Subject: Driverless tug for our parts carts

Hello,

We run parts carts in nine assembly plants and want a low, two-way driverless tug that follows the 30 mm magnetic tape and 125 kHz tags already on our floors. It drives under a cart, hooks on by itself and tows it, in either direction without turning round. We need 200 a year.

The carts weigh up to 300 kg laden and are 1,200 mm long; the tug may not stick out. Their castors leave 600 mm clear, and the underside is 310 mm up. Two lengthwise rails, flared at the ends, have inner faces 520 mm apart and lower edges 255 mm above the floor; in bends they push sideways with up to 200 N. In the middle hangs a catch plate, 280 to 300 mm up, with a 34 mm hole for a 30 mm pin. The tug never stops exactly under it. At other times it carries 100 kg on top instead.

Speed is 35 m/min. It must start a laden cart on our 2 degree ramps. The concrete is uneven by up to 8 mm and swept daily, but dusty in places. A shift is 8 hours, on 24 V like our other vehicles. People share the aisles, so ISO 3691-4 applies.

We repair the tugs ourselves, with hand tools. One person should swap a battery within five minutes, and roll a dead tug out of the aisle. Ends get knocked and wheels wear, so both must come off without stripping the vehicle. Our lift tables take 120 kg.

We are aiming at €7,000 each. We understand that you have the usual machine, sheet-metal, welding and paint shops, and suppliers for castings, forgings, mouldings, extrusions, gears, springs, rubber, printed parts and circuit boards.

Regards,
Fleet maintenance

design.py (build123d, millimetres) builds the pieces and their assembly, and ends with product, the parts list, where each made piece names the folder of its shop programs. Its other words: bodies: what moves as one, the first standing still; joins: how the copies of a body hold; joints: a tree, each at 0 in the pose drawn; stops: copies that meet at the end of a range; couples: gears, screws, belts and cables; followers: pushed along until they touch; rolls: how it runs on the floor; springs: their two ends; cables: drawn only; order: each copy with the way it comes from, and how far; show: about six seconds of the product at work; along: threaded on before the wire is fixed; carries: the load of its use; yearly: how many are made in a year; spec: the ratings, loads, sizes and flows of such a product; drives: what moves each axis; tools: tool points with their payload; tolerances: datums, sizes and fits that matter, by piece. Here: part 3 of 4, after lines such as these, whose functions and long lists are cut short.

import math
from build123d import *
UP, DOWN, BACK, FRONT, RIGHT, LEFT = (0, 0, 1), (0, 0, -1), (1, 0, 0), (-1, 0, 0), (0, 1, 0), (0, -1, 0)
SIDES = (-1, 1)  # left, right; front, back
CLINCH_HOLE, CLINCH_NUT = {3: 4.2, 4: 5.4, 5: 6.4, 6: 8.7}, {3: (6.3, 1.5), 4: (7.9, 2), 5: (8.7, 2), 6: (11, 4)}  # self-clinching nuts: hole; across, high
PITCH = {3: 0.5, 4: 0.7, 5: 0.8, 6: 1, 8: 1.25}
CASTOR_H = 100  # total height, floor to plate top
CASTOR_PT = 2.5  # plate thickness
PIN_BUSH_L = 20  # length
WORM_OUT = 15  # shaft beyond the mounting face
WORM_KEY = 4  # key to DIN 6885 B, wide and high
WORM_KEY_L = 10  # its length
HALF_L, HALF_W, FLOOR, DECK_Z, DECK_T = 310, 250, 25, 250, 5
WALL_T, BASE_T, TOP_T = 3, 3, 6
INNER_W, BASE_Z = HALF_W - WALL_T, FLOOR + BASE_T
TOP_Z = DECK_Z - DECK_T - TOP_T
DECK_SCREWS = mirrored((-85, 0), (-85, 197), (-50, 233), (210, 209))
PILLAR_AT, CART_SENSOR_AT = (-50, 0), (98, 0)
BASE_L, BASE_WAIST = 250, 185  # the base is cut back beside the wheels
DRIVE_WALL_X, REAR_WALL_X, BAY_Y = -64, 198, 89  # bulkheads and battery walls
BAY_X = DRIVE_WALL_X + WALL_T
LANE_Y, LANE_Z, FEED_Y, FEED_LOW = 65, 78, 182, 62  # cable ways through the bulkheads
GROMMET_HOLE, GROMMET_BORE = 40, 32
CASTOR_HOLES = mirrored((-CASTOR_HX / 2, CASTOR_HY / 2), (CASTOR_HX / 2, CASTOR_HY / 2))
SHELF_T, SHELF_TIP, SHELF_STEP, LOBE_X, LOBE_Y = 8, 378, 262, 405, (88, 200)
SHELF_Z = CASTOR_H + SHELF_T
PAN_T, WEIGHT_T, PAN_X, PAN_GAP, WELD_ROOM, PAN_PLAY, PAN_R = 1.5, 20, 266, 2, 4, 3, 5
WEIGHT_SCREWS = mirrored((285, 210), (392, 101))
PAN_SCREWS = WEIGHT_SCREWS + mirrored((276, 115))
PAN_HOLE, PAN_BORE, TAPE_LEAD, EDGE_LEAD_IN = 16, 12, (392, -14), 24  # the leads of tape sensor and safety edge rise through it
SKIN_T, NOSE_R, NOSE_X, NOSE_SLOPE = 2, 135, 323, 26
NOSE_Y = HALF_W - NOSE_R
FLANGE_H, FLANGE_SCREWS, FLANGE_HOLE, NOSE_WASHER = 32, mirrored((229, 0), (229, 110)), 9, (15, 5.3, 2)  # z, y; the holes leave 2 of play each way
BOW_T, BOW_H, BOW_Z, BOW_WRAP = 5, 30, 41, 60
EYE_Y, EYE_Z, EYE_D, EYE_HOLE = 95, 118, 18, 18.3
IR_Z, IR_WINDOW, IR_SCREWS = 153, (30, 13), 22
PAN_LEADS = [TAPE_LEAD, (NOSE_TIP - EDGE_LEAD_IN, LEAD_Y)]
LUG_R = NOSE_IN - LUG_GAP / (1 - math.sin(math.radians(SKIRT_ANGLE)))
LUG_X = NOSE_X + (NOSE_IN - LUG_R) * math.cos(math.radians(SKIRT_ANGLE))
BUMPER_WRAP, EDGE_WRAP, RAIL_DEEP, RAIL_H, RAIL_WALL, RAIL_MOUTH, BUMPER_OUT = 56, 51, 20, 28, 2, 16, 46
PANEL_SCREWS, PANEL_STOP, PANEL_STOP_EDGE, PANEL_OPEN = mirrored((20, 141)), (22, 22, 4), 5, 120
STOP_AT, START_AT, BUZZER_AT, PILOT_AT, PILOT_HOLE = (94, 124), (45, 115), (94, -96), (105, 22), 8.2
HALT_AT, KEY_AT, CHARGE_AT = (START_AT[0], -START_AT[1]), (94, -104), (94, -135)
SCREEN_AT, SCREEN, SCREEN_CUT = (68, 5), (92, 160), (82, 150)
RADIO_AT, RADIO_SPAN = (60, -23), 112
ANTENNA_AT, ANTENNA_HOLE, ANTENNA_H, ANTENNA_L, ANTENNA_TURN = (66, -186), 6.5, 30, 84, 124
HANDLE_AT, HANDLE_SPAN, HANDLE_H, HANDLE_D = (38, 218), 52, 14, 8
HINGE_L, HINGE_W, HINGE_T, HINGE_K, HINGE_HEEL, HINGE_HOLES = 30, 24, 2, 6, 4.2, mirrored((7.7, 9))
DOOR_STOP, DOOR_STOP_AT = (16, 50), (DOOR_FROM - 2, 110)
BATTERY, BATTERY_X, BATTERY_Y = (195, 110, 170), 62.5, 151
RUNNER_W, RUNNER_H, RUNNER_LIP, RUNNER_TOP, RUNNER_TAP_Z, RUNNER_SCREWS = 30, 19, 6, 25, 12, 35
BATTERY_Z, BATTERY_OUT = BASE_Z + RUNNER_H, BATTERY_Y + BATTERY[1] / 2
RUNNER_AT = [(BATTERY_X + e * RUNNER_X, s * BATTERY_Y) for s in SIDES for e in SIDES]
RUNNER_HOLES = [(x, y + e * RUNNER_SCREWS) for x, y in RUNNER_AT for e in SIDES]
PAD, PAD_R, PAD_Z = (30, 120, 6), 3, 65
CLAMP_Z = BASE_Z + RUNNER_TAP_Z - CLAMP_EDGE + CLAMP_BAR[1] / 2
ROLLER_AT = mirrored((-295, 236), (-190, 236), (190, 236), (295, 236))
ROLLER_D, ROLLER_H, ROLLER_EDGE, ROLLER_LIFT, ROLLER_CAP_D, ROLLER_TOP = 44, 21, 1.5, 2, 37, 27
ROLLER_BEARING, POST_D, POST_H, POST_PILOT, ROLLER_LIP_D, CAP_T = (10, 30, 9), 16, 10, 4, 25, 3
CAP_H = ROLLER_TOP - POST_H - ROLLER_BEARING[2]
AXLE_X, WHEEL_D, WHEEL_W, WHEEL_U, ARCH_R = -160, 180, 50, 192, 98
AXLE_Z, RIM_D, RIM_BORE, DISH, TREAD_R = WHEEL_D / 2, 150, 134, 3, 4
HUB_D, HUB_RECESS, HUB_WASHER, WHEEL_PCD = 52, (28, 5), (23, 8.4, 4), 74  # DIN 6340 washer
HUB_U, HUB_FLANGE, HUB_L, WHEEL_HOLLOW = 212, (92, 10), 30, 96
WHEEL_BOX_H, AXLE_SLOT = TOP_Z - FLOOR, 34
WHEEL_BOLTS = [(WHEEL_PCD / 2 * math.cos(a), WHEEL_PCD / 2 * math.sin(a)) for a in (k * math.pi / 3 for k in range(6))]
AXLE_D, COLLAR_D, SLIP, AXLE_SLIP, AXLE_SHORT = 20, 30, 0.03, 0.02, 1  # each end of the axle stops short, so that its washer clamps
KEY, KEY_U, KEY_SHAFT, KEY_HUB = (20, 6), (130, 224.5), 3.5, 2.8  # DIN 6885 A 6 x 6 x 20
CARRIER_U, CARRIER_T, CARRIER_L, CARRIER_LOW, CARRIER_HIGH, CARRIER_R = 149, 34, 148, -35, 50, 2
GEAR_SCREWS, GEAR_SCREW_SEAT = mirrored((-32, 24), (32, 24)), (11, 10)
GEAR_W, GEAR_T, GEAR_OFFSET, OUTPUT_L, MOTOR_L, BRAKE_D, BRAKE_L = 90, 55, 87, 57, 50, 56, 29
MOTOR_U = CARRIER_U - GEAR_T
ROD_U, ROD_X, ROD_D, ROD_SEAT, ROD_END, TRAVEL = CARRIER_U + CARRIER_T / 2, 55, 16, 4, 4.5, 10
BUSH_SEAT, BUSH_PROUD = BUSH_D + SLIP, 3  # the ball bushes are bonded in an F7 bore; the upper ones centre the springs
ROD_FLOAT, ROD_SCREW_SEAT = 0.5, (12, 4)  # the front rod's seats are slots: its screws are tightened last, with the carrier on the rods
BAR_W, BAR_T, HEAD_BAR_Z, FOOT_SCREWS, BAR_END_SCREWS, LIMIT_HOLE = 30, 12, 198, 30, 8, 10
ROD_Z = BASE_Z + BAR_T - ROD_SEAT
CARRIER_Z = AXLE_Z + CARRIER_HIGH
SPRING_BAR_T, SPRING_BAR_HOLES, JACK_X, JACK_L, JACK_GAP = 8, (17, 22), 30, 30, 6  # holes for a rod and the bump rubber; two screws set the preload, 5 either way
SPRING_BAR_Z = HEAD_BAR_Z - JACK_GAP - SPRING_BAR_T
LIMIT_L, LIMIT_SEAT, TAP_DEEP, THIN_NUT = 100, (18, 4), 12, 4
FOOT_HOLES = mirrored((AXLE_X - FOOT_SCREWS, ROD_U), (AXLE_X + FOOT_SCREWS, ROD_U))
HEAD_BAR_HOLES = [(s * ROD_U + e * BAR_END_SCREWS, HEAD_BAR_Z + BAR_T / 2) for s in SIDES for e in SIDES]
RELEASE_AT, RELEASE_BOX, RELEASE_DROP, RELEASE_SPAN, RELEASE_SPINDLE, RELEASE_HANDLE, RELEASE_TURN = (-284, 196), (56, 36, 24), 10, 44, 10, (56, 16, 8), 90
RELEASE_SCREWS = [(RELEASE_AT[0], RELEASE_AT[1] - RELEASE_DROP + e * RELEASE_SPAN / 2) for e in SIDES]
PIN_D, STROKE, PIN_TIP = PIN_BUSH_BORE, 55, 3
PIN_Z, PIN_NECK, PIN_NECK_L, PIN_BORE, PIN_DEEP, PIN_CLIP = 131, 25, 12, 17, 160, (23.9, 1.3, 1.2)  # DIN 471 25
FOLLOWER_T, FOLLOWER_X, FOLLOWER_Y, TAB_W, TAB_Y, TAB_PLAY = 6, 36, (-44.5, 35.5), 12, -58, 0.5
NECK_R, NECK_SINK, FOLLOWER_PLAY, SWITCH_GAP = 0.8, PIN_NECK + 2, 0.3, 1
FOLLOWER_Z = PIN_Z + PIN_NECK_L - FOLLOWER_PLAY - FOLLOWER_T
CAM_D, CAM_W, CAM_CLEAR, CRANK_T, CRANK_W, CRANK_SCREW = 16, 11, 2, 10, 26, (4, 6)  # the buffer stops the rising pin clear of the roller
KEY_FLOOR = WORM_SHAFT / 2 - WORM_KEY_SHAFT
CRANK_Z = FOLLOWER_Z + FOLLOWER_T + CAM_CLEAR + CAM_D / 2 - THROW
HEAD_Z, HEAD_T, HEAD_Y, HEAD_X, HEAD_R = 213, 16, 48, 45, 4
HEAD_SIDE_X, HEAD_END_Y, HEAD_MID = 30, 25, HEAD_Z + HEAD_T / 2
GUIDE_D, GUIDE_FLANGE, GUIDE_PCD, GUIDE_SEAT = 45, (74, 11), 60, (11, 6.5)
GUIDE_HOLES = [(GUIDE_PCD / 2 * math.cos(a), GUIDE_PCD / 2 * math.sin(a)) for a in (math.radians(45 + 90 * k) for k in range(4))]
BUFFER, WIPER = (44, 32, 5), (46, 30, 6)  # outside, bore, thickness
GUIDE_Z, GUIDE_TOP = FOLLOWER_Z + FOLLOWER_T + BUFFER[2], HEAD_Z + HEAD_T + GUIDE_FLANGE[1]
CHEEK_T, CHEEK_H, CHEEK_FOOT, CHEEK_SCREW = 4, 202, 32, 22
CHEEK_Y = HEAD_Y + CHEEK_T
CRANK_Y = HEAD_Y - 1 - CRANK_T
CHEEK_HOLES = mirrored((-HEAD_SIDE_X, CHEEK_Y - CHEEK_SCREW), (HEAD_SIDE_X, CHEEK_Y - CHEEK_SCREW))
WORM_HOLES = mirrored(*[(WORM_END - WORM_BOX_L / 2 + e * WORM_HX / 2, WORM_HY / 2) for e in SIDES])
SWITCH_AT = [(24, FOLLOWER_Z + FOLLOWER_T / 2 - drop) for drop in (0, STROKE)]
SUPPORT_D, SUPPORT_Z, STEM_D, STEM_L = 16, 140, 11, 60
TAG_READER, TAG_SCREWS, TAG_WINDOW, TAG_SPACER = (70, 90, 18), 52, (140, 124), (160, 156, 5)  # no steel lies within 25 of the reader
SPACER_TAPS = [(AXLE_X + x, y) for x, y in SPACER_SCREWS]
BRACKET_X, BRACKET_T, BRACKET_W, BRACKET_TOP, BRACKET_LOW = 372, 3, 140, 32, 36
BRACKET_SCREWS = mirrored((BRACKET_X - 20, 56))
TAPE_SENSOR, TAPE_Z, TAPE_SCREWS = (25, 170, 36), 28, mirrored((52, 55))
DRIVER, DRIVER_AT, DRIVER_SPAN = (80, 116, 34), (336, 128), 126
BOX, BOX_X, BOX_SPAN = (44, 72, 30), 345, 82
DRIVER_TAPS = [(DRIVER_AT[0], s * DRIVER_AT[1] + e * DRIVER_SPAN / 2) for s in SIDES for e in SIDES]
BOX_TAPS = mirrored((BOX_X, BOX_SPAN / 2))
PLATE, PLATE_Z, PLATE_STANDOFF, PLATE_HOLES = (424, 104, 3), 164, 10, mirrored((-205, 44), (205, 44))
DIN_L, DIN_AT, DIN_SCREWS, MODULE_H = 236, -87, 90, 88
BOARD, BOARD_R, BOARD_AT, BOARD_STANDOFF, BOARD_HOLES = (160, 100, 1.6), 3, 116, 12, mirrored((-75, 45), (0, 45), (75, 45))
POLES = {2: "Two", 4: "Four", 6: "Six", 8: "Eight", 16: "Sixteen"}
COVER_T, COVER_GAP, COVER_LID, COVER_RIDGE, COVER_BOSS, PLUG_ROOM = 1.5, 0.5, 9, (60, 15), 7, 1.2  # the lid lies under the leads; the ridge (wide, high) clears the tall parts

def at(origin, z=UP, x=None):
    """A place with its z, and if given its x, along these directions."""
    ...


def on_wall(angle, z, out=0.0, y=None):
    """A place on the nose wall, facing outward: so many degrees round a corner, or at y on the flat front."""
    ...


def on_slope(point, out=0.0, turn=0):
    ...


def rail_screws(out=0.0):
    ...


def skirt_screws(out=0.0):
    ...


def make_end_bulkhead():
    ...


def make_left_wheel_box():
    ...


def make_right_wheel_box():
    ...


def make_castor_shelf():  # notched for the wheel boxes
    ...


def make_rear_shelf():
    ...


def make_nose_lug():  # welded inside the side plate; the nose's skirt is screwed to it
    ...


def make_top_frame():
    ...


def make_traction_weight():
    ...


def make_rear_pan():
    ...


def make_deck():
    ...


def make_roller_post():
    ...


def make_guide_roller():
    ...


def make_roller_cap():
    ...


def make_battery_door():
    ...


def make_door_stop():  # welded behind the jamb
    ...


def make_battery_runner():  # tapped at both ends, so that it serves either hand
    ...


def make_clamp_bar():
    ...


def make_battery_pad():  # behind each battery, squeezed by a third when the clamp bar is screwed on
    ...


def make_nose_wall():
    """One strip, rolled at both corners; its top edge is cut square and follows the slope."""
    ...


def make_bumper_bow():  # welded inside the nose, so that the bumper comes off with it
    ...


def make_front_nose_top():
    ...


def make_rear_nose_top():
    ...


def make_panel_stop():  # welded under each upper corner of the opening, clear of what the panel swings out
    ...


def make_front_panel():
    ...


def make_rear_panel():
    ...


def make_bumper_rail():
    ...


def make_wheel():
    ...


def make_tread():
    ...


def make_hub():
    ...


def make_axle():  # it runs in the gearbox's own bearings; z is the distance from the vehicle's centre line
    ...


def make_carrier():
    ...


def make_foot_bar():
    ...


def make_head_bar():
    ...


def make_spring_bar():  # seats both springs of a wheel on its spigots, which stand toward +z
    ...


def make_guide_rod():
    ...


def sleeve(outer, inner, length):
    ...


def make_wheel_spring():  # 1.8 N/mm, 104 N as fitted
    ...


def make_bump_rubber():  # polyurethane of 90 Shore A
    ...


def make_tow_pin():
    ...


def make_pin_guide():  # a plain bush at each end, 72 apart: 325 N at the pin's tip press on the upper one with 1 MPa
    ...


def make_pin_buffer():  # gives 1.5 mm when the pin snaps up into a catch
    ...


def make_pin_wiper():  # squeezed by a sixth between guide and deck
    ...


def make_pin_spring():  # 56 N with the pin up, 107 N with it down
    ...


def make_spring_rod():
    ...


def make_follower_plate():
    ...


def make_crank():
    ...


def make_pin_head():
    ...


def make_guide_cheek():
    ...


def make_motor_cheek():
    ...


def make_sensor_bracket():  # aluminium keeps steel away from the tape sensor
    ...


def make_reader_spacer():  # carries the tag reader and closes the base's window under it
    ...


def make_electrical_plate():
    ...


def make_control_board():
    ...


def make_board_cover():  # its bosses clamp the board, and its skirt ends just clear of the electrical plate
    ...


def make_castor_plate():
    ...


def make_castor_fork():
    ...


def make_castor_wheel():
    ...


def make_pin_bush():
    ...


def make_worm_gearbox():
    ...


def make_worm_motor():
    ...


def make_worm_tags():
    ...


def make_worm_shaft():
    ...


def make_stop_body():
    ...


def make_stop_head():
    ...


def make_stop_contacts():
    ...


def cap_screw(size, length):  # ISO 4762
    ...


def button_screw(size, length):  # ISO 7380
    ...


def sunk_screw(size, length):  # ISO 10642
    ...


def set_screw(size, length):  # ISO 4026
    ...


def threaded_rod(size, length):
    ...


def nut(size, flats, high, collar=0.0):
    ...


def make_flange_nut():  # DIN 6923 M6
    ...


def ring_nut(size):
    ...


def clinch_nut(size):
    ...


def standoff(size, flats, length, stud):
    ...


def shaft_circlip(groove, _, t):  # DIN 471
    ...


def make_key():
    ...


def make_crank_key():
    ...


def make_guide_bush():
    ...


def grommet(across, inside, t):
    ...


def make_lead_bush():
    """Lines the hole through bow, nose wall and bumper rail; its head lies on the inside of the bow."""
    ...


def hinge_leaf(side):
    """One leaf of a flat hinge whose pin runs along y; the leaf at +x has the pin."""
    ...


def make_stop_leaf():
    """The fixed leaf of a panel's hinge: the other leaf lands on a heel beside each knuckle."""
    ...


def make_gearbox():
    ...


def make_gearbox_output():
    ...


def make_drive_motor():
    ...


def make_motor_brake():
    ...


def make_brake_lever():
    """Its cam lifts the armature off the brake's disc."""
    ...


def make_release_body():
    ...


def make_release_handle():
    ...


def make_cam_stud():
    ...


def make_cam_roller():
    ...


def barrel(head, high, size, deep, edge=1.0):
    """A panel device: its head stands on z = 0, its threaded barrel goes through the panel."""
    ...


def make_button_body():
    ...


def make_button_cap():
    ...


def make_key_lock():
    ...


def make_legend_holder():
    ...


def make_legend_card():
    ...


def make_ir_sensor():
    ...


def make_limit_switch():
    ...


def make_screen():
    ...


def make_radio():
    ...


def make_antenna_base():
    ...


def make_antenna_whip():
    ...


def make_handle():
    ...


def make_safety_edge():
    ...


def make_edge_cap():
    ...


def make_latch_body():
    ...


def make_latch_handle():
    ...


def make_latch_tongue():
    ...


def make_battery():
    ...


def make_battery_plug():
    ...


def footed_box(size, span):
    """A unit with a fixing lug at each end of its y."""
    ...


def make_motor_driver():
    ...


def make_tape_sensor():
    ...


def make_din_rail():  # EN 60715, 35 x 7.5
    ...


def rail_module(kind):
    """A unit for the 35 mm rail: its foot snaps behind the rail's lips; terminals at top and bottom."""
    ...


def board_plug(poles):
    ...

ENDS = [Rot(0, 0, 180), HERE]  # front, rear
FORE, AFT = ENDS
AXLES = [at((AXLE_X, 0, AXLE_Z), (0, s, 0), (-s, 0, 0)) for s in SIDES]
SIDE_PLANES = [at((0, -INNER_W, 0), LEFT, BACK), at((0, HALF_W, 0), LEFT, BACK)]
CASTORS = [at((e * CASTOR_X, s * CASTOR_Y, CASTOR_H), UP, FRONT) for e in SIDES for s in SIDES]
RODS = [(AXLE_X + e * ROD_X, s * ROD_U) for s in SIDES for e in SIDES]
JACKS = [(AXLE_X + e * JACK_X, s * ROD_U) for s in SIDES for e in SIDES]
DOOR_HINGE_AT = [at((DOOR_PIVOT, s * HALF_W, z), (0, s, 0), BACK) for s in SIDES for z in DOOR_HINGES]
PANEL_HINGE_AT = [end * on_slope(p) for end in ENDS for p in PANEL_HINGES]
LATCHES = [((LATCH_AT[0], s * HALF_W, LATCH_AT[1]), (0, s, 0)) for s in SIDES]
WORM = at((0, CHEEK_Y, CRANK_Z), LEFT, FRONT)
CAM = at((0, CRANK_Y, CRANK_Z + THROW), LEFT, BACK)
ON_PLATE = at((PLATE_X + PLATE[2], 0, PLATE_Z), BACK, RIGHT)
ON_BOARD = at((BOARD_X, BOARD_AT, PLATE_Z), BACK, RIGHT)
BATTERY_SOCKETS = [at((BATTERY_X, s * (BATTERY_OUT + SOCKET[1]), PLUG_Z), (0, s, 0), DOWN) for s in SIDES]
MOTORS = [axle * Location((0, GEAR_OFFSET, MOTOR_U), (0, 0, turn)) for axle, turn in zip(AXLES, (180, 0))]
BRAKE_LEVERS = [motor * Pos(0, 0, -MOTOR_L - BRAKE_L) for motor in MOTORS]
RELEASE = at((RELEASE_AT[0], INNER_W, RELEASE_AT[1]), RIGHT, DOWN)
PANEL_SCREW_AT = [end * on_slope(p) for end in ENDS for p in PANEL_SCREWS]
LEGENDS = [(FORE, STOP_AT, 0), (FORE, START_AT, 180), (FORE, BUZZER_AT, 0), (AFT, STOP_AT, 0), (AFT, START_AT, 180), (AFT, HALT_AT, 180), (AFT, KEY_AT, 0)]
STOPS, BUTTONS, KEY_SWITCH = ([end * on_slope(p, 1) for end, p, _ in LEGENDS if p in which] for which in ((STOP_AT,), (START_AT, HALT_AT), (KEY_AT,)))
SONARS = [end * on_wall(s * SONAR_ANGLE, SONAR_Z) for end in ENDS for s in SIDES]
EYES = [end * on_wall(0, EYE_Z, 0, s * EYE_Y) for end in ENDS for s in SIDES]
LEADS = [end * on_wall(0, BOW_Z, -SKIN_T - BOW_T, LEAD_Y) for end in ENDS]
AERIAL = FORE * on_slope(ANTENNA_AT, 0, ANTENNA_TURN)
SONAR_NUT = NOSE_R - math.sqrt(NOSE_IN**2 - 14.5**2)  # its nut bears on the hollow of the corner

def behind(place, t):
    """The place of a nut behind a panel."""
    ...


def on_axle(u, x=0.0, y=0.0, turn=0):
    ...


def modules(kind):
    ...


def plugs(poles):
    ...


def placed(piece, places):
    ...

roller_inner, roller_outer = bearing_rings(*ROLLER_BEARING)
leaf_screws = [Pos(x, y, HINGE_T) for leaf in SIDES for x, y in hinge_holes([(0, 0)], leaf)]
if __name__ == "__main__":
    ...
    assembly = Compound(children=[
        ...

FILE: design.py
        at((-SHELF_STEP, -BASE_WAIST, FLOOR + WHEEL_BOX_H / 2), BACK, UP) * make_left_wheel_box(),  # Left wheel box-1
        at((-SHELF_STEP, BASE_WAIST, FLOOR + WHEEL_BOX_H / 2), BACK, DOWN) * make_right_wheel_box(),  # Right wheel box-1
        *placed(make_door_stop(), [at((DOOR_STOP_AT[0], s * INNER_W, DOOR_STOP_AT[1]), (0, -s, 0), BACK) for s in SIDES]),  # Door stop
        FORE * Pos(0, 0, CASTOR_H) * make_castor_shelf(),  # Castor shelf-1
        AFT * Pos(0, 0, CASTOR_H) * make_rear_shelf(),  # Rear shelf-1
        *placed(make_end_bulkhead(), [end * at((HALF_L - WALL_T, 0, 0), BACK, RIGHT) for end in ENDS]),  # End bulkhead
        *placed(make_nose_lug(), [end * at((LUG_X, s * (INNER_W - LUG_R), BOW_Z), (0, 0, s), BACK) for end in ENDS for s in SIDES]),  # Nose lug
        Pos(0, 0, TOP_Z) * make_top_frame(),  # Top frame-1
        *placed(grommet(GROMMET_HOLE, GROMMET_BORE, WALL_T), [at((x, s * LANE_Y, LANE_Z), BACK) for x in (DRIVE_WALL_X, REAR_WALL_X) for s in SIDES] + [at((REAR_WALL_X, s * FEED_Y, FEED_LOW), BACK) for s in SIDES]),  # Grommet
        FORE * Pos(0, 0, CASTOR_H - WEIGHT_T) * make_traction_weight(),  # Traction weight-1
        *placed(cap_screw(8, 30), [FORE * at((x, y, CASTOR_H - WEIGHT_T), DOWN) for x, y in WEIGHT_SCREWS]),  # Weight screw
        AFT * Pos(0, 0, CASTOR_H - PAN_T) * make_rear_pan(),  # Rear pan-1
        *placed(button_screw(4, 8), [AFT * at((x, y, CASTOR_H - PAN_T), DOWN) for x, y in PAN_SCREWS]),  # Pan screw
        *placed(grommet(PAN_HOLE, PAN_BORE, PAN_T), [AFT * at((x, y, CASTOR_H), DOWN) for x, y in PAN_LEADS]),  # Pan grommet
        *placed(make_castor_plate(), CASTORS),  # Castor plate
        *placed(make_castor_fork(), CASTORS),  # Castor fork
        *placed(make_castor_wheel(), CASTORS),  # Castor wheel
        *placed(button_screw(8, 10), [behind(castor * Pos(x, y), CASTOR_PT) for castor in CASTORS for x, y in CASTOR_HOLES]),  # Castor screw
        # Tow pin unit
        Pos(0, 0, HEAD_Z) * make_pin_head(),  # Pin head-1
        Pos(0, 0, GUIDE_Z) * make_pin_guide(),  # Pin guide-1
        *placed(make_pin_bush(), [(0, 0, z) for z in (GUIDE_Z, GUIDE_TOP - PIN_BUSH_L)]),  # Pin bush
        Pos(0, 0, GUIDE_Z - BUFFER[2]) * make_pin_buffer(),  # Pin buffer-1
        Pos(0, 0, GUIDE_TOP) * make_pin_wiper(),  # Pin wiper-1
        *placed(cap_screw(6, 16), [(x, y, GUIDE_TOP - GUIDE_SEAT[1]) for x, y in GUIDE_HOLES]),  # Bush screw
        Pos(*PILLAR_AT, HEAD_Z + HEAD_T) * standoff(6, 10, DECK_Z - DECK_T - HEAD_Z - HEAD_T, 10),  # Deck pillar-1
        Pos(0, 0, PIN_Z) * make_tow_pin(),  # Tow pin-1
        Pos(0, 0, FOLLOWER_Z) * make_follower_plate(),  # Follower plate-1
        Pos(0, 0, FOLLOWER_Z - PIN_CLIP[2]) * shaft_circlip(*PIN_CLIP),  # Pin circlip-1
        Pos(0, 0, SUPPORT_Z) * make_pin_spring(),  # Pin spring-1
        Pos(0, 0, BASE_Z) * make_spring_rod(),  # Spring rod-1
        Pos(0, -CHEEK_Y, BASE_Z) * make_guide_cheek(),  # Guide cheek-1
        Location((0, CHEEK_Y, BASE_Z), (0, 0, 180)) * make_motor_cheek(),  # Motor cheek-1
        *placed(cap_screw(6, 16), [at((e * HEAD_SIDE_X, s * CHEEK_Y, HEAD_MID), (0, s, 0)) for s in SIDES for e in SIDES]),  # Cheek screw
        *placed(cap_screw(6, 16), [at((DRIVE_WALL_X, s * HEAD_END_Y, HEAD_MID), FRONT) for s in SIDES]),  # Pin head screw
        *placed(clinch_nut(6), [(x, y, BASE_Z + CHEEK_T) for x, y in sorted(CHEEK_HOLES, key=lambda p: p[1])]),  # Cheek nut
        *placed(button_screw(6, 12), [at((x, y, FLOOR), DOWN) for x, y in ((0, 0), *CHEEK_HOLES)]),  # Pin foot screw
        WORM * make_worm_gearbox(),  # Pin gearbox-1
        WORM * make_worm_motor(),  # Pin motor-1
        WORM * make_worm_tags(),  # Pin motor tags-1
        WORM * make_worm_shaft(),  # Pin motor shaft-1
        *placed(sunk_screw(4, 8), [WORM * Pos(x, y, CHEEK_T) for x, y in WORM_HOLES]),  # Pin motor screw
        at((0, CRANK_Y + CRANK_T, CRANK_Z), LEFT, BACK) * make_crank(),  # Crank-1
        WORM * at((-KEY_FLOOR, 0, WORM_OUT - WORM_KEY_L / 2), FRONT, UP) * make_crank_key(),  # Crank key-1
        at((KEY_FLOOR + WORM_KEY + CRANK_SCREW[1], CRANK_Y + CRANK_T / 2, CRANK_Z), BACK) * set_screw(*CRANK_SCREW),  # Crank set screw-1
        CAM * make_cam_stud(),  # Cam follower stud-1
        CAM * Pos(0, 0, 0.65) * make_cam_roller(),  # Cam follower roller-1
        *placed(make_limit_switch(), [at((x, FOLLOWER_Y[0] - SWITCH_GAP, z), RIGHT) for x, z in SWITCH_AT]),  # Pin position sensor
        *placed(nut(8, 13, THIN_NUT), [at((x, -CHEEK_Y, z), LEFT) for x, z in SWITCH_AT]),  # Position sensor nut
        # Drive modules
        *placed(make_carrier(), on_axle(CARRIER_U)),  # Carrier
        *placed(make_guide_bush(), [at((x, y, z), way) for x, y in RODS for z, way in ((CARRIER_Z + BUSH_PROUD, DOWN), (AXLE_Z + CARRIER_LOW - BUSH_PROUD, UP))]),  # Guide bush
        *placed(make_axle(), AXLES),  # Axle
        *placed(sleeve(*HUB_WASHER), on_axle(MOTOR_U - HUB_WASHER[2])),  # Axle washer
        *placed(button_screw(8, 16), [behind(p, HUB_WASHER[2]) for p in on_axle(MOTOR_U)]),  # Axle screw
        *placed(make_key(), [axle * at((AXLE_D / 2 - KEY_SHAFT, 0, u), BACK, UP) for axle in AXLES for u in KEY_U]),  # Key
        *placed(make_gearbox(), on_axle(CARRIER_U)),  # Gearbox
        *placed(make_gearbox_output(), on_axle(MOTOR_U)),  # Gearbox output

        *placed(make_drive_motor(), MOTORS),  # Drive motor
        *placed(make_motor_brake(), [motor * Pos(0, 0, -MOTOR_L) for motor in MOTORS]),  # Motor brake
        *placed(make_brake_lever(), BRAKE_LEVERS),  # Brake lever
        RELEASE * make_release_body(),  # Release body-1
        RELEASE * make_release_handle(),  # Release handle-1
        *placed(sunk_screw(4, 10), [at((x, HALF_W, z), RIGHT) for x, z in RELEASE_SCREWS]),  # Release screw
        *placed(cap_screw(6, 35), [axle * Pos(x, y, CARRIER_U + CARRIER_T - GEAR_SCREW_SEAT[1]) for axle in AXLES for x, y in GEAR_SCREWS]),  # Gearbox screw
        *placed(make_foot_bar(), [(AXLE_X, s * ROD_U, BASE_Z) for s in SIDES]),  # Foot bar
        *placed(make_head_bar(), [at((AXLE_X, s * ROD_U, HEAD_BAR_Z + BAR_T), DOWN, BACK) for s in SIDES]),  # Head bar
        *placed(make_guide_rod(), [(x, y, ROD_Z) for x, y in RODS]),  # Guide rod
        *placed(button_screw(6, 16), [at((x, y, z), way) for x, y in RODS for z, way in ((BASE_Z + ROD_SCREW_SEAT[1], DOWN), (HEAD_BAR_Z + BAR_T - ROD_SCREW_SEAT[1], UP))]),  # Rod screw
        *placed(make_wheel_spring(), [(x, y, CARRIER_Z) for x, y in RODS]),  # Wheel spring
        *placed(make_spring_bar(), [at((AXLE_X, s * ROD_U, SPRING_BAR_Z + SPRING_BAR_T), DOWN, BACK) for s in SIDES]),  # Spring bar
        *placed(set_screw(6, JACK_L), [(x, y, HEAD_BAR_Z - JACK_GAP + JACK_L) for x, y in JACKS]),  # Preload screw
        *placed(nut(6, 10, 5.2), [(x, y, HEAD_BAR_Z + BAR_T) for x, y in JACKS]),  # Preload locknut
        *placed(threaded_rod(8, LIMIT_L), [(AXLE_X, s * ROD_U, CARRIER_Z - TAP_DEEP + LIMIT_L) for s in SIDES]),  # Limit rod
        *placed(nut(8, 13, THIN_NUT), [(AXLE_X, s * ROD_U, CARRIER_Z) for s in SIDES]),  # Limit rod locknut
        *placed(make_bump_rubber(), [(AXLE_X, s * ROD_U, CARRIER_Z + THIN_NUT) for s in SIDES]),  # Bump rubber
        *placed(nut(8, 13, 6.8, 2.4), [(AXLE_X, s * ROD_U, HEAD_BAR_Z + BAR_T - LIMIT_SEAT[1] + TRAVEL) for s in SIDES]),  # Limit nut
        *placed(button_screw(6, 12), [at((x, y, FLOOR), DOWN) for x, y in sorted(FOOT_HOLES, key=lambda p: p[1])]),  # Foot bar screw
        *placed(cap_screw(6, 16), [at((BAY_X, y, z), BACK) for y, z in HEAD_BAR_HOLES]),  # Head bar screw
        *placed(make_hub(), on_axle(HUB_U)),  # Hub
        *placed(sleeve(*HUB_WASHER), on_axle(HUB_U + HUB_L - HUB_RECESS[1])),  # Hub washer
        *placed(button_screw(8, 16), on_axle(HUB_U + HUB_L - HUB_RECESS[1] + HUB_WASHER[2])),  # Hub screw
        *placed(make_wheel(), on_axle(WHEEL_U)),  # Wheel
        *placed(make_tread(), on_axle(WHEEL_U)),  # Tread
        *placed(button_screw(6, 25), [axle * Pos(x, y, WHEEL_U + WHEEL_W - DISH) for axle in AXLES for x, y in WHEEL_BOLTS]),  # Wheel screw
        # Electrics
        Pos(AXLE_X, 0, BASE_Z) * make_reader_spacer(),  # Reader spacer-1
        Location((AXLE_X, 0, BASE_Z + TAG_SPACER[2]), (0, 0, 90)) * footed_box(TAG_READER, 2 * TAG_SCREWS),  # Tag reader-1
        *placed(button_screw(4, 16), [at((AXLE_X + e * TAG_SCREWS, 0, BASE_Z), DOWN) for e in SIDES]),  # Reader screw
        *placed(nut(4, 7, 3.2, 1.8), [Location((AXLE_X + e * TAG_SCREWS, 0, BASE_Z + TAG_SPACER[2] + 3), (0, 0, 30)) for e in SIDES]),  # Reader nut
        *placed(button_screw(4, 8), [(x, y, BASE_Z + TAG_SPACER[2]) for x, y in SPACER_TAPS]),  # Spacer screw
        *placed(make_sensor_bracket(), [end * at((BRACKET_X, 0, CASTOR_H), DOWN, LEFT) for end in ENDS]),  # Sensor bracket
        *placed(make_tape_sensor(), [end * Pos(BRACKET_X, 0, TAPE_Z) for end in ENDS]),  # Tape sensor
        *placed(cap_screw(4, 10), [end * at((BRACKET_X - BRACKET_T, y, z), FRONT) for end in ENDS for z, y in TAPE_SCREWS]),  # Tape sensor screw
        *placed(cap_screw(4, 10), [end * at((x, y, CASTOR_H - BRACKET_T), DOWN) for end in ENDS for x, y in BRACKET_SCREWS]),  # Bracket screw
        *placed(make_motor_driver(), [FORE * Pos(DRIVER_AT[0], -s * DRIVER_AT[1], SHELF_Z) for s in SIDES]),  # Motor driver
        *placed(cap_screw(4, 10), [FORE * Pos(x, y, SHELF_Z + 3) for x, y in DRIVER_TAPS]),  # Driver screw
        *placed(footed_box(BOX, BOX_SPAN), [end * Pos(BOX_X, 0, SHELF_Z) for end in ENDS]),  # Junction box
        *placed(cap_screw(4, 10), [end * Pos(x, y, SHELF_Z + 3) for end in ENDS for x, y in BOX_TAPS]),  # Junction box screw
        *placed(clinch_nut(4), [at((REAR_WALL_X, y, PLATE_Z + z), FRONT) for y, z in PLATE_HOLES] + [behind(ON_PLATE * Pos(DIN_AT + e * DIN_SCREWS, 0), PLATE[2]) for e in SIDES]),  # Plate nut
        *placed(standoff(4, 7, PLATE_STANDOFF, 8), [ON_PLATE * Pos(x, y, -PLATE[2] - PLATE_STANDOFF) for x, y in PLATE_HOLES]),  # Plate standoff
        ON_PLATE * Pos(0, 0, -PLATE[2]) * make_electrical_plate(),  # Electrical plate-1
        *placed(button_screw(4, 8), [ON_PLATE * Pos(x, y) for x, y in PLATE_HOLES]),  # Plate screw
        ON_PLATE * Pos(DIN_AT, 0) * make_din_rail(),  # Mounting rail-1
        *placed(button_screw(4, 6), [ON_PLATE * Pos(DIN_AT + e * DIN_SCREWS, 0, 1) for e in SIDES]),  # Mounting rail screw
        *placed(rail_module("stop"), modules("stop")),  # Rail end stop
        modules("fuse")[0] * rail_module("fuse"),  # Main fuse-1
        modules("fuse")[1] * rail_module("fuse"),  # Drive fuse-1
        modules("fuse")[2] * rail_module("fuse"),  # Logic fuse-1
        modules("limiter")[0] * rail_module("limiter"),  # Inrush limiter-1
        *placed(rail_module("contactor"), modules("contactor")),  # Contactor
        modules("terminals")[0] * rail_module("terminals"),  # Power terminals-1
        modules("converter")[0] * rail_module("converter"),  # Logic converter-1
        modules("relay")[0] * rail_module("relay"),  # Safety relay-1
        *placed(sleeve(CLINCH_HOLE[3], 3, BOARD_STANDOFF), [ON_BOARD * Pos(x, y, -BOARD_STANDOFF) for x, y in BOARD_HOLES]),  # Board standoff
        ON_BOARD * make_control_board(),  # Control board-1
        ON_BOARD * make_board_cover(),  # Board cover-1
        *placed(button_screw(3, 16), [ON_BOARD * Pos(x, y, COVER_LID) for x, y in BOARD_HOLES]),  # Board screw
        *placed(board_plug(2), plugs(2)),  # Two pole plug
        *placed(board_plug(4), plugs(4)),  # Four pole plug
        *placed(board_plug(6), plugs(6)),  # Six pole plug
        *placed(board_plug(8), plugs(8)),  # Eight pole plug
        *placed(board_plug(16), plugs(16)),  # Sixteen pole plug
        # Batteries and doors
        *placed(make_battery_plug(), BATTERY_SOCKETS),  # Battery plug
        *placed(make_battery_runner(), [Location((x, y, BASE_Z), (0, 0, 180 * (x < BATTERY_X))) for x, y in RUNNER_AT]),  # Battery runner
        *placed(button_screw(5, 12), [at((x, y, FLOOR), DOWN) for x, y in RUNNER_HOLES]),  # Runner screw
        *placed(make_battery_pad(), [at((BATTERY_X, s * (BAY_Y + WALL_T), PAD_Z), (0, s, 0), UP) for s in SIDES]),  # Battery pad
        *placed(make_battery(), [Location((BATTERY_X, s * BATTERY_Y, BATTERY_Z), (0, 0, 180 * (s < 0))) for s in SIDES]),  # Battery
        *placed(make_clamp_bar(), [at((BATTERY_X, s * BATTERY_OUT, CLAMP_Z), (0, s, 0), (-s, 0, 0)) for s in SIDES]),  # Clamp bar
        *placed(cap_screw(5, 12), [at((x, math.copysign(BATTERY_OUT + WALL_T, y), BASE_Z + RUNNER_TAP_Z), (0, y, 0)) for x, y in RUNNER_AT]),  # Clamp screw
        *placed(make_battery_door(), SIDE_PLANES),  # Battery door
        *placed(hinge_leaf(1), DOOR_HINGE_AT),  # Hinge fixed leaf
        *placed(hinge_leaf(-1), DOOR_HINGE_AT),  # Hinge moving leaf
        *placed(make_stop_leaf(), PANEL_HINGE_AT),  # Stop hinge fixed leaf
        *placed(hinge_leaf(-1), PANEL_HINGE_AT),  # Stop hinge moving leaf
        *placed(sunk_screw(3, 6), [hinge * screw for hinge in DOOR_HINGE_AT + PANEL_HINGE_AT for screw in leaf_screws]),  # Hinge screw
        *placed(clinch_nut(3), [behind(hinge * screw, HINGE_T + SKIN_T) for hinge in PANEL_HINGE_AT for screw in leaf_screws]),  # Hinge nut
        *placed(make_latch_body(), [at(*latch, DOWN) for latch in LATCHES]),  # Latch body
        *placed(make_latch_handle(), [at(*latch, DOWN) for latch in LATCHES]),  # Latch handle
        *placed(make_latch_tongue(), [at(*latch, FRONT) for latch in LATCHES]),  # Latch tongue
        *placed(ring_nut(22), [behind(at(*latch), WALL_T) for latch in LATCHES]),  # Latch nut
        # Noses
        *placed(make_nose_wall(), ENDS),  # Nose wall
        *placed(make_bumper_bow(), ENDS),  # Bumper bow
        FORE * make_front_nose_top(),  # Front nose top-1
        AFT * make_rear_nose_top(),  # Rear nose top-1
        *placed(make_panel_stop(), [end * on_slope(p, -SKIN_T - PANEL_STOP[2], 90 * (p[1] < 0)) for end in ENDS for p in PANEL_SCREWS]),  # Panel stop
        *placed(clinch_nut(5), [end * at((HALF_L - WALL_T, y, z), FRONT) for end in ENDS for z, y in FLANGE_SCREWS]),  # Clinch nut
        *placed(sleeve(*NOSE_WASHER), [end * at((HALF_L + SKIN_T, y, z), BACK) for end in ENDS for z, y in FLANGE_SCREWS]),  # Nose washer
        *placed(cap_screw(5, 12), [end * at((HALF_L + SKIN_T + NOSE_WASHER[2], y, z), BACK) for end in ENDS for z, y in FLANGE_SCREWS]),  # Nose screw
        *placed(button_screw(5, 8), [end * screw for end in ENDS for screw in skirt_screws()]),  # Skirt screw
        *placed(make_bumper_rail(), [end * Pos(0, 0, BOW_Z) for end in ENDS]),  # Bumper rail
        *placed(button_screw(5, 10), [end * screw for end in ENDS for screw in rail_screws(RAIL_WALL)]),  # Bumper screw
        *placed(make_lead_bush(), LEADS),  # Lead bush
        *placed(make_safety_edge(), [end * Pos(0, 0, BOW_Z) for end in ENDS]),  # Safety edge
        *placed(make_edge_cap(), [end * Location((NOSE_X, s * NOSE_Y, BOW_Z), (0, 0, s * (EDGE_WRAP + BUMPER_WRAP) / 2)) for end in ENDS for s in SIDES]),  # Safety edge cap
        *placed(barrel(27, 2.5, 22, 24), SONARS),  # Ultrasonic sensor
        *placed(ring_nut(22), [behind(p, SONAR_NUT) for p in SONARS]),  # Ultrasonic sensor nut
        *placed(barrel(21, 3, EYE_D, 36), EYES),  # Photoelectric sensor
        *placed(ring_nut(EYE_D), [behind(p, SKIN_T) for p in EYES]),  # Photoelectric sensor nut
        *placed(make_ir_sensor(), [end * on_wall(0, IR_Z, -SKIN_T, 0) for end in ENDS]),  # Obstacle sensor
        *placed(button_screw(3, 8), [end * on_wall(0, IR_Z, 0, s * IR_SCREWS) for end in ENDS for s in SIDES]),  # Obstacle sensor screw
        *placed(make_handle(), [end * on_slope(HANDLE_AT) for end in ENDS]),  # Nose handle
        *placed(button_screw(4, 6), [behind(end * on_slope(HANDLE_AT) * Pos(e * HANDLE_SPAN / 2, 0), SKIN_T) for end in ENDS for e in SIDES]),  # Handle screw
        AERIAL * make_antenna_base(),  # Antenna base-1
        AERIAL * make_antenna_whip(),  # Antenna whip-1
        behind(FORE * on_slope(ANTENNA_AT), SKIN_T) * nut(6, 8, 2.5),  # Antenna nut-1
        # Control panels
        FORE * on_slope((0, 0), -SKIN_T) * make_front_panel(),  # Front panel-1
        AFT * on_slope((0, 0), -SKIN_T) * make_rear_panel(),  # Rear panel-1
        *placed(button_screw(4, 6), PANEL_SCREW_AT),  # Panel screw
        *placed(make_legend_holder(), [end * on_slope(p, 0, turn) for end, p, turn in LEGENDS]),  # Legend holder
        *placed(make_legend_card(), [end * on_slope(p, 0, turn) for end, p, turn in LEGENDS]),  # Legend card
        *placed(ring_nut(22), [behind(end * on_slope(p), SKIN_T) for end, p, _ in LEGENDS]),  # Panel nut
        *placed(make_stop_body(), STOPS),  # Emergency stop body
        *placed(make_stop_head(), STOPS),  # Emergency stop head
        *placed(make_stop_contacts(), STOPS),  # Emergency stop contacts
        *placed(make_button_body(), BUTTONS),  # Push button body
        *placed(make_button_cap(), BUTTONS[:2]),  # Start button
        BUTTONS[2] * make_button_cap(),  # Halt button-1
        *placed(make_stop_contacts(), BUTTONS),  # Push button contacts
        KEY_SWITCH[0] * make_button_body(),  # Key switch body-1
        KEY_SWITCH[0] * make_key_lock(),  # Key switch lock-1
        KEY_SWITCH[0] * make_stop_contacts(),  # Key switch contacts-1
        FORE * on_slope(BUZZER_AT, 1) * barrel(30, 24, 22, 40, 5),  # Warning buzzer-1
        FORE * on_slope(PILOT_AT) * barrel(11, 5, 8, 18, 3),  # Pilot lamp-1
        behind(FORE * on_slope(PILOT_AT), SKIN_T) * nut(8, 10, 2),  # Pilot lamp nut-1
        FORE * on_slope(RADIO_AT, -SKIN_T) * make_radio(),  # Radio modem-1
        *placed(button_screw(3, 8), [FORE * on_slope(RADIO_AT) * Pos(0, e * RADIO_SPAN / 2) for e in SIDES]),  # Radio screw
        AFT * on_slope(SCREEN_AT) * make_screen(),  # Touch screen-1
        AFT * on_slope(CHARGE_AT) * barrel(19, 6, 16, 18),  # Charge socket-1
        behind(AFT * on_slope(CHARGE_AT), SKIN_T) * nut(16, 19, 3),  # Charge socket nut-1
        # Deck
        Pos(0, 0, DECK_Z - DECK_T) * make_deck(),  # Deck-1
        *placed(sunk_screw(6, 12), [(x, y, DECK_Z) for x, y in (*DECK_SCREWS, PILLAR_AT)]),  # Deck screw
        Pos(*CART_SENSOR_AT, DECK_Z) * barrel(28, 1.5, 22, 22, 0.7),  # Cart sensor-1
        behind(Pos(*CART_SENSOR_AT, DECK_Z), DECK_T) * ring_nut(22),  # Cart sensor nut-1
        *placed(make_roller_post(), [(x, y, DECK_Z) for x, y in ROLLER_AT]),  # Roller post
        *placed(roller_inner, [(x, y, DECK_Z + POST_H) for x, y in ROLLER_AT]),  # Roller bearing inner ring
        *placed(roller_outer, [(x, y, DECK_Z + POST_H) for x, y in ROLLER_AT]),  # Roller bearing outer ring
        *placed(make_guide_roller(), [(x, y, DECK_Z + ROLLER_LIFT) for x, y in ROLLER_AT]),  # Guide roller
        *placed(make_roller_cap(), [(x, y, DECK_Z + ROLLER_TOP - CAP_H) for x, y in ROLLER_AT]),  # Roller cap
        *placed(sunk_screw(6, 40), [(x, y, DECK_Z + ROLLER_TOP) for x, y in ROLLER_AT]),  # Roller screw
        *placed(make_flange_nut(), [at((x, y, DECK_Z - DECK_T), DOWN) for x, y in ROLLER_AT]),  # Roller nut
    ])


def made(folder, material, finish, **more):
    return {"folder": folder, "material": material, "finish": finish, **more}


def unit(name, material, finish, grams, *threads, **more):
    return {"bought": name, "material": material, "finish": finish, "grams": grams, **({"threads": list(threads)} if threads else {}), **more}


def thread(male, size, start, end, pitch=None):
    """A thread between two points, or between two heights on the z axis."""
    start, end = ([0, 0, p] if isinstance(p, (int, float)) else list(p) for p in (start, end))
    return {"male": male, "d": size, "pitch": pitch or PITCH[size], "from": start, "to": end}


def tapped(size, points, deep, z=0):
    return [thread(False, size, (x, y, z), (x, y, z - deep)) for x, y in points]


def copies(name, *numbers):
    return [f"{name}-{k}" for k in numbers]


def share(name, count, k=0):
    """The k-th run of so many copies."""
    return copies(name, *range(k * count + 1, (k + 1) * count + 1))


def each(k, *names):
    """The k-th share of several pieces, each a name or a name with its count."""
    return [copy for name in names for copy in (share(name, 1, k) if isinstance(name, str) else share(*name, k))]


def point(place, x=0.0, y=0.0, z=0.0):
    return [round(v, 3) for v in (place * Pos(x, y, z)).position]


def way(place, z=1):
    return [round(z * v, 5) for v in Plane(place).z_dir]


STEEL, SHEET, ALLOY, FREE = "mild steel S235", "steel DC01", "aluminium 6061-T6", "free-cutting steel 11SMnPb30"
DARK, WHITE = "#3c3c3e paint", "#f1efe9 paint"
GEAR_MOTOR = "brushless gear motor 24 V 200 W, hollow-shaft gearbox 50:1, 27 N m at 60 rpm, 70 rpm at most, 1250 N radial at 67 mm from its face, with Hall encoder and spring-applied brake with hand release"
PIN_MOTOR = "worm gear motor 24 V 20 rpm, 7 N m at 1.5 A, 82 x 58, keyed shaft 12 mm"
CASTOR = "swivel castor, top plate 77 x 67, 75 x 25 polyurethane, 75 kg"
CAM_FOLLOWER, HINGE, LATCH = "cam follower 16 x 11, short stud M6 with thread lock", "flat hinge 30 x 24 x 2, stainless, countersunk M3", "quarter-turn panel latch 68 x 42 with lock and friction spring"
STOP, BUTTON = "emergency stop button 22 mm, 40 mm head, twist release, 2 NC", "industrial push button 22 mm, momentary, raised, 2 NO, lit 24 V"
KEYED, EDGE = "panel key switch 22 mm, 2 positions, maintained, 1 NO, 10 A", "pressure-sensitive safety edge 26 x 28, four-wire, with end caps"
LEGEND, STOP_HINGE = "legend holder 30 x 42 for 22 mm devices, with self-adhesive card", f"flat hinge 30 x 24 x 2 with a stop at {PANEL_OPEN} degrees, stainless, countersunk M3"
PACK = "LiFePO4 battery pack 12.8 V 40 Ah for series use, 195 x 110 x 170, with protection board, thermistor, undervoltage cut-off and fuse 40 A, handle and touch-proof keyed socket 50 A"
REMOTE = "quarter-turn release lever for two Bowden cables, with detents and 2 NC"
ANTENNA = "folding whip antenna 2.4 GHz, panel mount, with friction hinge"
BARREL, RING = thread(True, 22, 0, -13, 1.5), thread(False, 22, 0, 5, 1.5)
LOCKED, DRY_SCREWS = " with thread lock", ("Clamp screw", "Panel screw", "Obstacle sensor screw", "Reader screw", "Spacer screw", "Board screw", "Preload screw")  # dry: undone often, locknutted, or bearing on plastic
RING_NUT = unit("ring nut M22 x 1.5", "PA6", "grey plastic", 3, RING)

PIECES = {
    **{name: made(name.lower().replace(" ", "_"), STEEL, DARK) for name in ("Base plate", "Drive bulkhead", "Rear bulkhead", "Battery wall", "Riser", "Rear riser", "Side plate", "Right side plate", "Left wheel box", "Right wheel box", "Castor shelf", "Rear shelf", "End bulkhead", "Nose lug", "Top frame", "Traction weight", "Battery door", "Door stop")},
    **{name: made(name.lower().replace(" ", "_"), SHEET, WHITE) for name in ("Nose wall", "Front nose top", "Rear nose top", "Front panel", "Rear panel")},
    **{name: made(name.lower().replace(" ", "_"), STEEL, "zinc steel") for name in ("Guide cheek", "Motor cheek", "Follower plate", "Crank", "Clamp bar")},
    **{name: made(name.lower().replace(" ", "_"), ALLOY, "aluminium") for name in ("Pin head", "Pin guide", "Battery runner", "Spring bar")},
    **{name: made(name.lower().replace(" ", "_"), STEEL, "blackened steel") for name in ("Foot bar", "Head bar")},
    **{name: made(name.lower().replace(" ", "_"), FREE, "nickel") for name in ("Roller post", "Roller cap", "Spring rod")},
    **{name: made(name.lower().replace(" ", "_"), "aluminium 5052-H32", "aluminium") for name in ("Sensor bracket", "Electrical plate", "Rear pan")},
    "Deck": made("deck", ALLOY, DARK),
    "Panel stop": made("panel_stop", STEEL, WHITE),
    "Bumper bow": made("bumper_bow", STEEL, WHITE),
    "Carrier": made("carrier", STEEL, "blackened steel", threads=[thread(False, 8, (0, CARRIER_HIGH, CARRIER_T / 2), (0, CARRIER_HIGH - TAP_DEEP, CARRIER_T / 2))]),
    "Tow pin": made("tow_pin", "case-hardening steel 16MnCr5", "chrome"),
    "Pin spring": made("pin_spring", "spring steel", "blackened steel"),
    "Wheel spring": made("wheel_spring", "spring steel", "blackened steel"),
    "Guide rod": made("guide_rod", "hardened shaft steel", "ground steel"),
    "Axle": made("axle", "steel C45", "steel"),
    "Hub": made("hub", "steel C45", "zinc steel"),
    "Wheel": made("wheel", STEEL, "#414143 paint"),
    "Tread": made("tread", "rubber", "#333333 rubber"),
    "Bump rubber": made("bump_rubber", "rubber PU", "black rubber"),
    "Pin buffer": made("pin_buffer", "rubber", "black rubber"),
    "Pin wiper": made("pin_wiper", "felt", "grey felt"),
    "Battery pad": made("battery_pad", "foam", "black foam"),
    "Bumper rail": made("bumper_rail", "aluminium 6063-T6", "#e6e1d2 paint"),
    "Guide roller": made("guide_roller", "acetal (POM)", "black plastic"),
    "Reader spacer": made("reader_spacer", "acetal (POM)", "black plastic"),
    "Board cover": made("board_cover", "PA12", "grey plastic"),
    "Control board": made("control_board", "FR4", "green"),
    **{name: {"bought": size + (LOCKED if name.endswith("screw") and name not in DRY_SCREWS else "")} for size, names in {
        "ISO4762 M4x10": ["Tape sensor screw", "Bracket screw", "Driver screw", "Junction box screw"],
        "ISO4762 M5x12": ["Clamp screw", "Nose screw"],
        "ISO4762 M6x16": ["Bush screw", "Cheek screw", "Pin head screw", "Head bar screw"],
        "ISO4762 M6x35": ["Gearbox screw"],
        "ISO4762 M8x30": ["Weight screw"],
        "ISO7380 M3x8": ["Obstacle sensor screw", "Radio screw"],
        "ISO7380 M3x16": ["Board screw"],
        "ISO7380 M4x6": ["Mounting rail screw", "Handle screw", "Panel screw"],
        "ISO7380 M4x8": ["Plate screw", "Pan screw", "Spacer screw"],
        "ISO7380 M4x16": ["Reader screw"],
        "ISO7380 M5x8": ["Skirt screw"],
        "ISO7380 M5x10": ["Bumper screw"],
        "ISO7380 M5x12": ["Runner screw"],
        "ISO7380 M6x12": ["Pin foot screw", "Foot bar screw"],
        "ISO7380 M6x16": ["Rod screw"],
        "ISO7380 M8x10": ["Castor screw"],
        "ISO7380 M8x16": ["Hub screw", "Axle screw"],
        "ISO10642 M3x6": ["Hinge screw"],
        "ISO10642 M4x8": ["Pin motor screw"],
        "ISO10642 M4x10": ["Release screw"],
        "ISO10642 M6x12": ["Deck screw"],
        "ISO4026 M4x6": ["Crank set screw"],
        f"ISO4026 M6x{JACK_L}": ["Preload screw"],
        "ISO4032 M6": ["Preload locknut"],
        "ISO4035 M8": ["Limit rod locknut"],
        "ISO4035 M8x1": ["Position sensor nut"],
        "ISO10511 M4": ["Reader nut"],
        "ISO7040 M8": ["Limit nut"],
        f"ROD M8x{LIMIT_L}": ["Limit rod"],
        "CLINCH M3": ["Hinge nut"],
        "CLINCH M4": ["Plate nut"],
        "CLINCH M5": ["Clinch nut"],
        "CLINCH M6": ["Cheek nut"],
        f"STANDOFF M3x{BOARD_STANDOFF}": ["Board standoff"],
        "BEARING 6200": ["Roller bearing inner ring", "Roller bearing outer ring"],
    }.items() for name in names},
    "Wheel screw": {"bought": "ISO7380 M6x25" + LOCKED, "finish": "blackened steel"},
    "Roller screw": {"bought": "ISO10642 M6x40", "finish": "blackened steel"},
    **dict.fromkeys(("Hub washer", "Axle washer"), unit("heavy washer DIN 6340 M8, 23 x 4, hardened", "steel C45", "zinc steel", 11)),
    "Nose washer": unit("heavy washer DIN 7349 M5, 15 x 2, zinc steel", "steel", "zinc steel", 2.4),
    "Roller nut": unit("serrated flange nut M6, class 8, zinc plated, DIN 6923", "steel", "zinc steel", 3.8, thread(False, 6, 0, 6)),
    "Key": unit("parallel key DIN6885 A 6 x 6 x 20, steel C45", "steel C45", "bright steel", 5.3),
    "Crank key": unit("square-ended parallel key DIN6885 B 4 x 4 x 10, steel C45", "steel C45", "bright steel", 1.25),
    "Pin circlip": unit("shaft circlip DIN 471 25 x 1.2, groove 23.9 x 1.3", "spring steel", "blackened spring steel", 1.9),
    "Guide bush": unit("linear ball bush 16 x 28 x 37, standard, 774 N", "bearing steel", "ground steel", 69),
    "Pin bush": unit("wrapped composite bush 30 x 34 x 20", "mild steel strip with sintered bronze and PTFE lining", "tin-plated steel", 30),
    "Grommet": unit("push-in rubber grommet for a 40 mm hole, bore 32, 3 mm panel", "rubber", "black rubber", 7.5, flexible=True),
    "Pan grommet": unit("push-in rubber grommet for a 16 mm hole, bore 12, 1.5 mm panel", "rubber", "black rubber", 1.3, flexible=True),
    "Lead bush": unit("push-in rubber grommet for an 8 mm hole, bore 5, 9 mm panel", "rubber", "black rubber", 0.5, flexible=True),
    "Deck pillar": unit("male-female hexagon standoff M6 x 16 + 10, 10 across flats, steel", "steel", "zinc steel", 10, thread(True, 6, -1.5, -10), thread(False, 6, 16, 4)),
    "Plate standoff": unit("male-female hexagon standoff M4 x 10 + 8, 7 across flats, brass", "brass", "brass", 3.61, thread(True, 4, -1.05, -8), thread(False, 4, 10, 2)),
    "Castor plate": unit(CASTOR, "zinc steel", "zinc steel", 153),
    "Castor fork": unit(CASTOR, "zinc steel", "zinc steel", 194),
    "Castor wheel": unit(CASTOR, "rubber", "grey", 87),
    "Gearbox": unit(GEAR_MOTOR, "aluminium", "grey paint", 1850, *tapped(6, GEAR_SCREWS, 14)),
    "Gearbox output": unit(GEAR_MOTOR, "steel", "steel", 260),
    "Drive motor": unit(GEAR_MOTOR, "aluminium", "black paint", 1400),
    "Motor brake": unit(GEAR_MOTOR, "steel", "zinc steel", 330),
    "Brake lever": unit(GEAR_MOTOR, "steel", "zinc steel", 20),
    "Release body": unit(REMOTE, "PA6", "black plastic", 70, *tapped(4, [(RELEASE_DROP + e * RELEASE_SPAN / 2, 0) for e in SIDES], 9)),
    "Release handle": unit(REMOTE, "zinc alloy", "black paint", 50),
    "Pin gearbox": unit(PIN_MOTOR, "aluminium", "aluminium", 380, *tapped(4, WORM_HOLES, 6)),
    "Pin motor": unit(PIN_MOTOR, "nickel steel", "nickel", 370),
    "Pin motor tags": unit(PIN_MOTOR, "brass", "brass", 0.22),
    "Pin motor shaft": unit(PIN_MOTOR, "steel", "steel", 39),
    "Cam follower stud": unit(CAM_FOLLOWER, "bearing steel", "ground steel", 7, thread(True, 6, 0, -9)),
    "Cam follower roller": unit(CAM_FOLLOWER, "bearing steel", "ground steel", 12),
    "Pin position sensor": unit("inductive proximity sensor M8 x 22, 24 V PNP, 2 mm", "brass", "nickel", 12, thread(True, 8, 0, -22, 1)),
    "Tag reader": unit("RFID tag reader 125 kHz, 24 V 1.5 W, RS-485", "ABS", "black plastic", 130),
    "Tape sensor": unit("magnetic guide sensor, 16 points over 160 mm, 24 V 1.5 W, CAN", "aluminium", "black anodised aluminium", 220, *[thread(False, 4, (0, y, z - TAPE_Z), (9, y, z - TAPE_Z)) for z, y in TAPE_SCREWS]),
    "Motor driver": unit("brushless motor driver 24 V, 12 A rated, 25 A peak, CAN, with an enable input for each direction and one that lifts its creep limit", "aluminium", "black anodised aluminium", 330),
    "Junction box": unit("sensor junction box, 20 keyed sockets, 24 V", "PA6", "yellow plastic", 110),
    "Mounting rail": unit(f"top-hat rail EN 60715 35 x 7.5, {DIN_L} long", "steel", "zinc steel", 85),
    "Rail end stop": unit("end stop for 35 mm rail", "PA6", "grey plastic", 10),
    "Main fuse": unit("fuse holder for 35 mm rail with fuse 40 A", "PA6", "white plastic", 70),
    "Drive fuse": unit("pair of bridged fuse terminals for 35 mm rail, 20 A for each motor driver", "PA6", "white plastic", 60),
    "Logic fuse": unit("pair of bridged fuse terminals for 35 mm rail, 5 A for the logic and 6.3 A for the charge socket", "PA6", "white plastic", 60),
    "Inrush limiter": unit("DC inrush limiter 24 V 40 A, 10 ohm with bypass, for 35 mm rail", "PA6", "dark grey plastic", 90),
    "Contactor": unit("DC contactor 40 A with mirror contact, coil 24 V 2 W with suppressor, for 35 mm rail", "PA6", "light grey plastic", 220),
    "Power terminals": unit("distribution terminal block 57 A, for 35 mm rail", "PA6", "grey plastic", 60),
    "Logic converter": unit("isolated DC converter 18-36 V to 24 V, 100 W, for 35 mm rail", "PC", "dark grey plastic", 260),
    "Safety relay": unit("multi-function safety relay 24 V 3 W, three two-channel input circuits with monitored manual or automatic reset, three contacts and a signal output, with feedback loop, for 35 mm rail", "PA6", "yellow plastic", 160),
    **{f"{word} pole plug": unit(f"keyed pluggable terminal block 3.81 mm, {poles} poles, 8 A, with header", "PA6", "green plastic", 1.2 * poles) for poles, word in POLES.items()},
    "Battery plug": unit("angled keyed power plug, 2 poles, 50 A, latching, for leads of 6 mm2", "PC", "red plastic", 30),
    "Battery": unit(PACK, "ABS", "black plastic", 5800),
    "Hinge fixed leaf": unit(HINGE, "stainless steel", "stainless steel", 8),
    "Hinge moving leaf": unit(HINGE, "stainless steel", "stainless steel", 6),
    "Stop hinge fixed leaf": unit(STOP_HINGE, "stainless steel", "stainless steel", 9),
    "Stop hinge moving leaf": unit(STOP_HINGE, "stainless steel", "stainless steel", 6),
    "Latch body": unit(LATCH, "zinc alloy", "black paint", 55, thread(True, 22, 0, -11, 1.5)),
    "Latch handle": unit(LATCH, "zinc alloy", "chrome", 40),
    "Latch tongue": unit(LATCH, "steel", "zinc steel", 16),
    "Latch nut": RING_NUT, "Panel nut": RING_NUT, "Ultrasonic sensor nut": RING_NUT, "Cart sensor nut": RING_NUT,
    "Safety edge": unit(EDGE, "rubber EPDM", "#34312c rubber", 260),
    "Safety edge cap": unit(EDGE, "rubber EPDM", "black rubber", 14),
    "Ultrasonic sensor": unit("ultrasonic sensor M22, 24 V PNP, 0.2 to 3 m", "PBT", "black plastic", 22, thread(True, 22, 0, -24, 1.5)),
    "Photoelectric sensor": unit("diffuse photoelectric sensor M18, 24 V PNP, 1 m", "PBT", "#3a2c24 plastic", 25, thread(True, 18, 0, -36, 1)),
    "Photoelectric sensor nut": unit("ring nut M18 x 1", "PA6", "grey plastic", 2, thread(False, 18, 0, 5, 1)),
    "Obstacle sensor": unit("self-testing infrared area sensor to 3 m, 24 V 3 W, with two monitored safety outputs, a warning output and four field-select inputs", "PC", "black plastic", 90, *tapped(3, [(s * IR_SCREWS, 0) for s in SIDES], 7)),
    "Cart sensor": unit("flush proximity sensor M22, 24 V PNP, 30 mm", "PBT", "white plastic", 20, thread(True, 22, 0, -22, 1.5)),
    "Nose handle": unit("bow handle 8 x 52, tapped M4, stainless", "stainless steel", "stainless steel", 25, *[thread(False, 4, (e * HANDLE_SPAN / 2, 0, 0), (e * HANDLE_SPAN / 2, 0, 5)) for e in SIDES]),
    "Antenna base": unit(ANTENNA, "ABS", "black plastic", 6, thread(True, 6, 0, -10, 0.75)),
    "Antenna whip": unit(ANTENNA, "ABS", "black plastic", 6),
    "Antenna nut": unit("panel nut M6 x 0.75", "brass", "brass", 0.55, thread(False, 6, 0, 2.5, 0.75)),
    "Legend holder": unit(LEGEND, "ABS", "black plastic", 1),
    "Legend card": unit(LEGEND, "ABS", "white plastic", 0.2),
    "Emergency stop body": unit(STOP, "PA6", "black plastic", 14, BARREL),
    "Emergency stop head": unit(STOP, "PA6", "red plastic", 14),
    "Emergency stop contacts": unit(STOP, "PA6", "grey plastic", 28),
    "Push button body": unit(BUTTON, "PA6", "chrome", 12, BARREL),
    "Start button": unit(BUTTON, "PC", "#12b02c plastic", 3),
    "Halt button": unit(BUTTON, "PC", "#9c1c20 plastic", 3),
    "Push button contacts": unit(BUTTON, "PA6", "grey plastic", 28),
    "Key switch body": unit(KEYED, "PA6", "black plastic", 12, BARREL),

    "Key switch lock": unit(KEYED, "zinc alloy", "black plastic", 24),
    "Key switch contacts": unit(KEYED, "PA6", "grey plastic", 20),
    "Warning buzzer": unit("flashing buzzer 22 mm, LED, 24 V 20 mA", "PC", "#6e1426 plastic", 22, thread(True, 22, 0, -27, 1.5)),
    "Pilot lamp": unit("panel indicator lamp 8 mm, LED, 24 V DC, amber", "brass", "#d9a040 plastic", 4, thread(True, 8, 0, -16, 0.75)),
    "Pilot lamp nut": unit("panel nut M8 x 0.75", "brass", "nickel", 0.6, thread(False, 8, 0, 2, 0.75)),
    "Radio modem": unit("radio modem 2.4 GHz, 24 V 1 W, RS-485, outside antenna", "aluminium", "black anodised aluminium", 130, *tapped(3, [(0, e * RADIO_SPAN / 2) for e in SIDES], 7)),
    "Touch screen": unit("snap-in touch screen 5 inch, 24 V 4 W, RS-485", "ABS", "black plastic", 280),
    "Charge socket": unit("keyed charge socket 16 mm, 2 shrouded contacts of 7 A, and 2 NC pilot contacts that the plug opens", "zinc alloy", "nickel", 14, thread(True, 16, 0, -12, 1)),
    "Charge socket nut": unit("panel nut M16 x 1", "brass", "nickel", 3, thread(False, 16, 0, 3, 1)),
}

# Bodies and joints
HANDS = list(enumerate(("left", "right")))
BODIES = {"frame": ["Base plate-1"], "tow pin": each(0, "Tow pin", "Follower plate", "Pin circlip", "Pin spring"), "crank": each(0, "Pin motor shaft", "Crank", "Crank key", "Crank set screw", "Cam follower stud"), "cam roller": ["Cam follower roller-1"], "key": ["Key switch lock-1"], "antenna": ["Antenna whip-1"], "brake release": ["Release handle-1"]}
# The pin spring is listed with the tow pin, but its lower end stays on the spring rod
JOINTS = [
    {"name": "pin crank", "type": "hinge", "on": "frame", "moves": "crank", "at": point(WORM), "axis": RIGHT},
    {"name": "cam roller", "type": "hinge", "on": "crank", "moves": "cam roller", "at": point(CAM), "axis": RIGHT},
    {"name": "tow pin", "type": "slide", "on": "frame", "moves": "tow pin", "at": [0, 0, HEAD_Z], "axis": UP, "range": [-STROKE, 0]},
    {"name": "antenna", "type": "hinge", "on": "frame", "moves": "antenna", "at": point(AERIAL, z=ANTENNA_H), "axis": way(AERIAL * Rot(90, 0, 0)), "range": [0, 90], "holds_by": ["Antenna whip-1", "Antenna base-1"]},
    {"name": "brake release", "type": "hinge", "on": "frame", "moves": "brake release", "at": point(RELEASE), "axis": LEFT, "range": [0, RELEASE_TURN], "holds_by": ["Release handle-1", "Release body-1"]},
]
STOPPED, COUPLES = [{"joint": "tow pin", "at": 0, "between": ["Follower plate-1", "Pin buffer-1"]}], []
SPRINGS = [{"copy": "Pin spring-1", "from": ["frame", [0, 0, SUPPORT_Z]], "to": ["tow pin", [0, 0, PIN_Z + PIN_DEEP]]}]
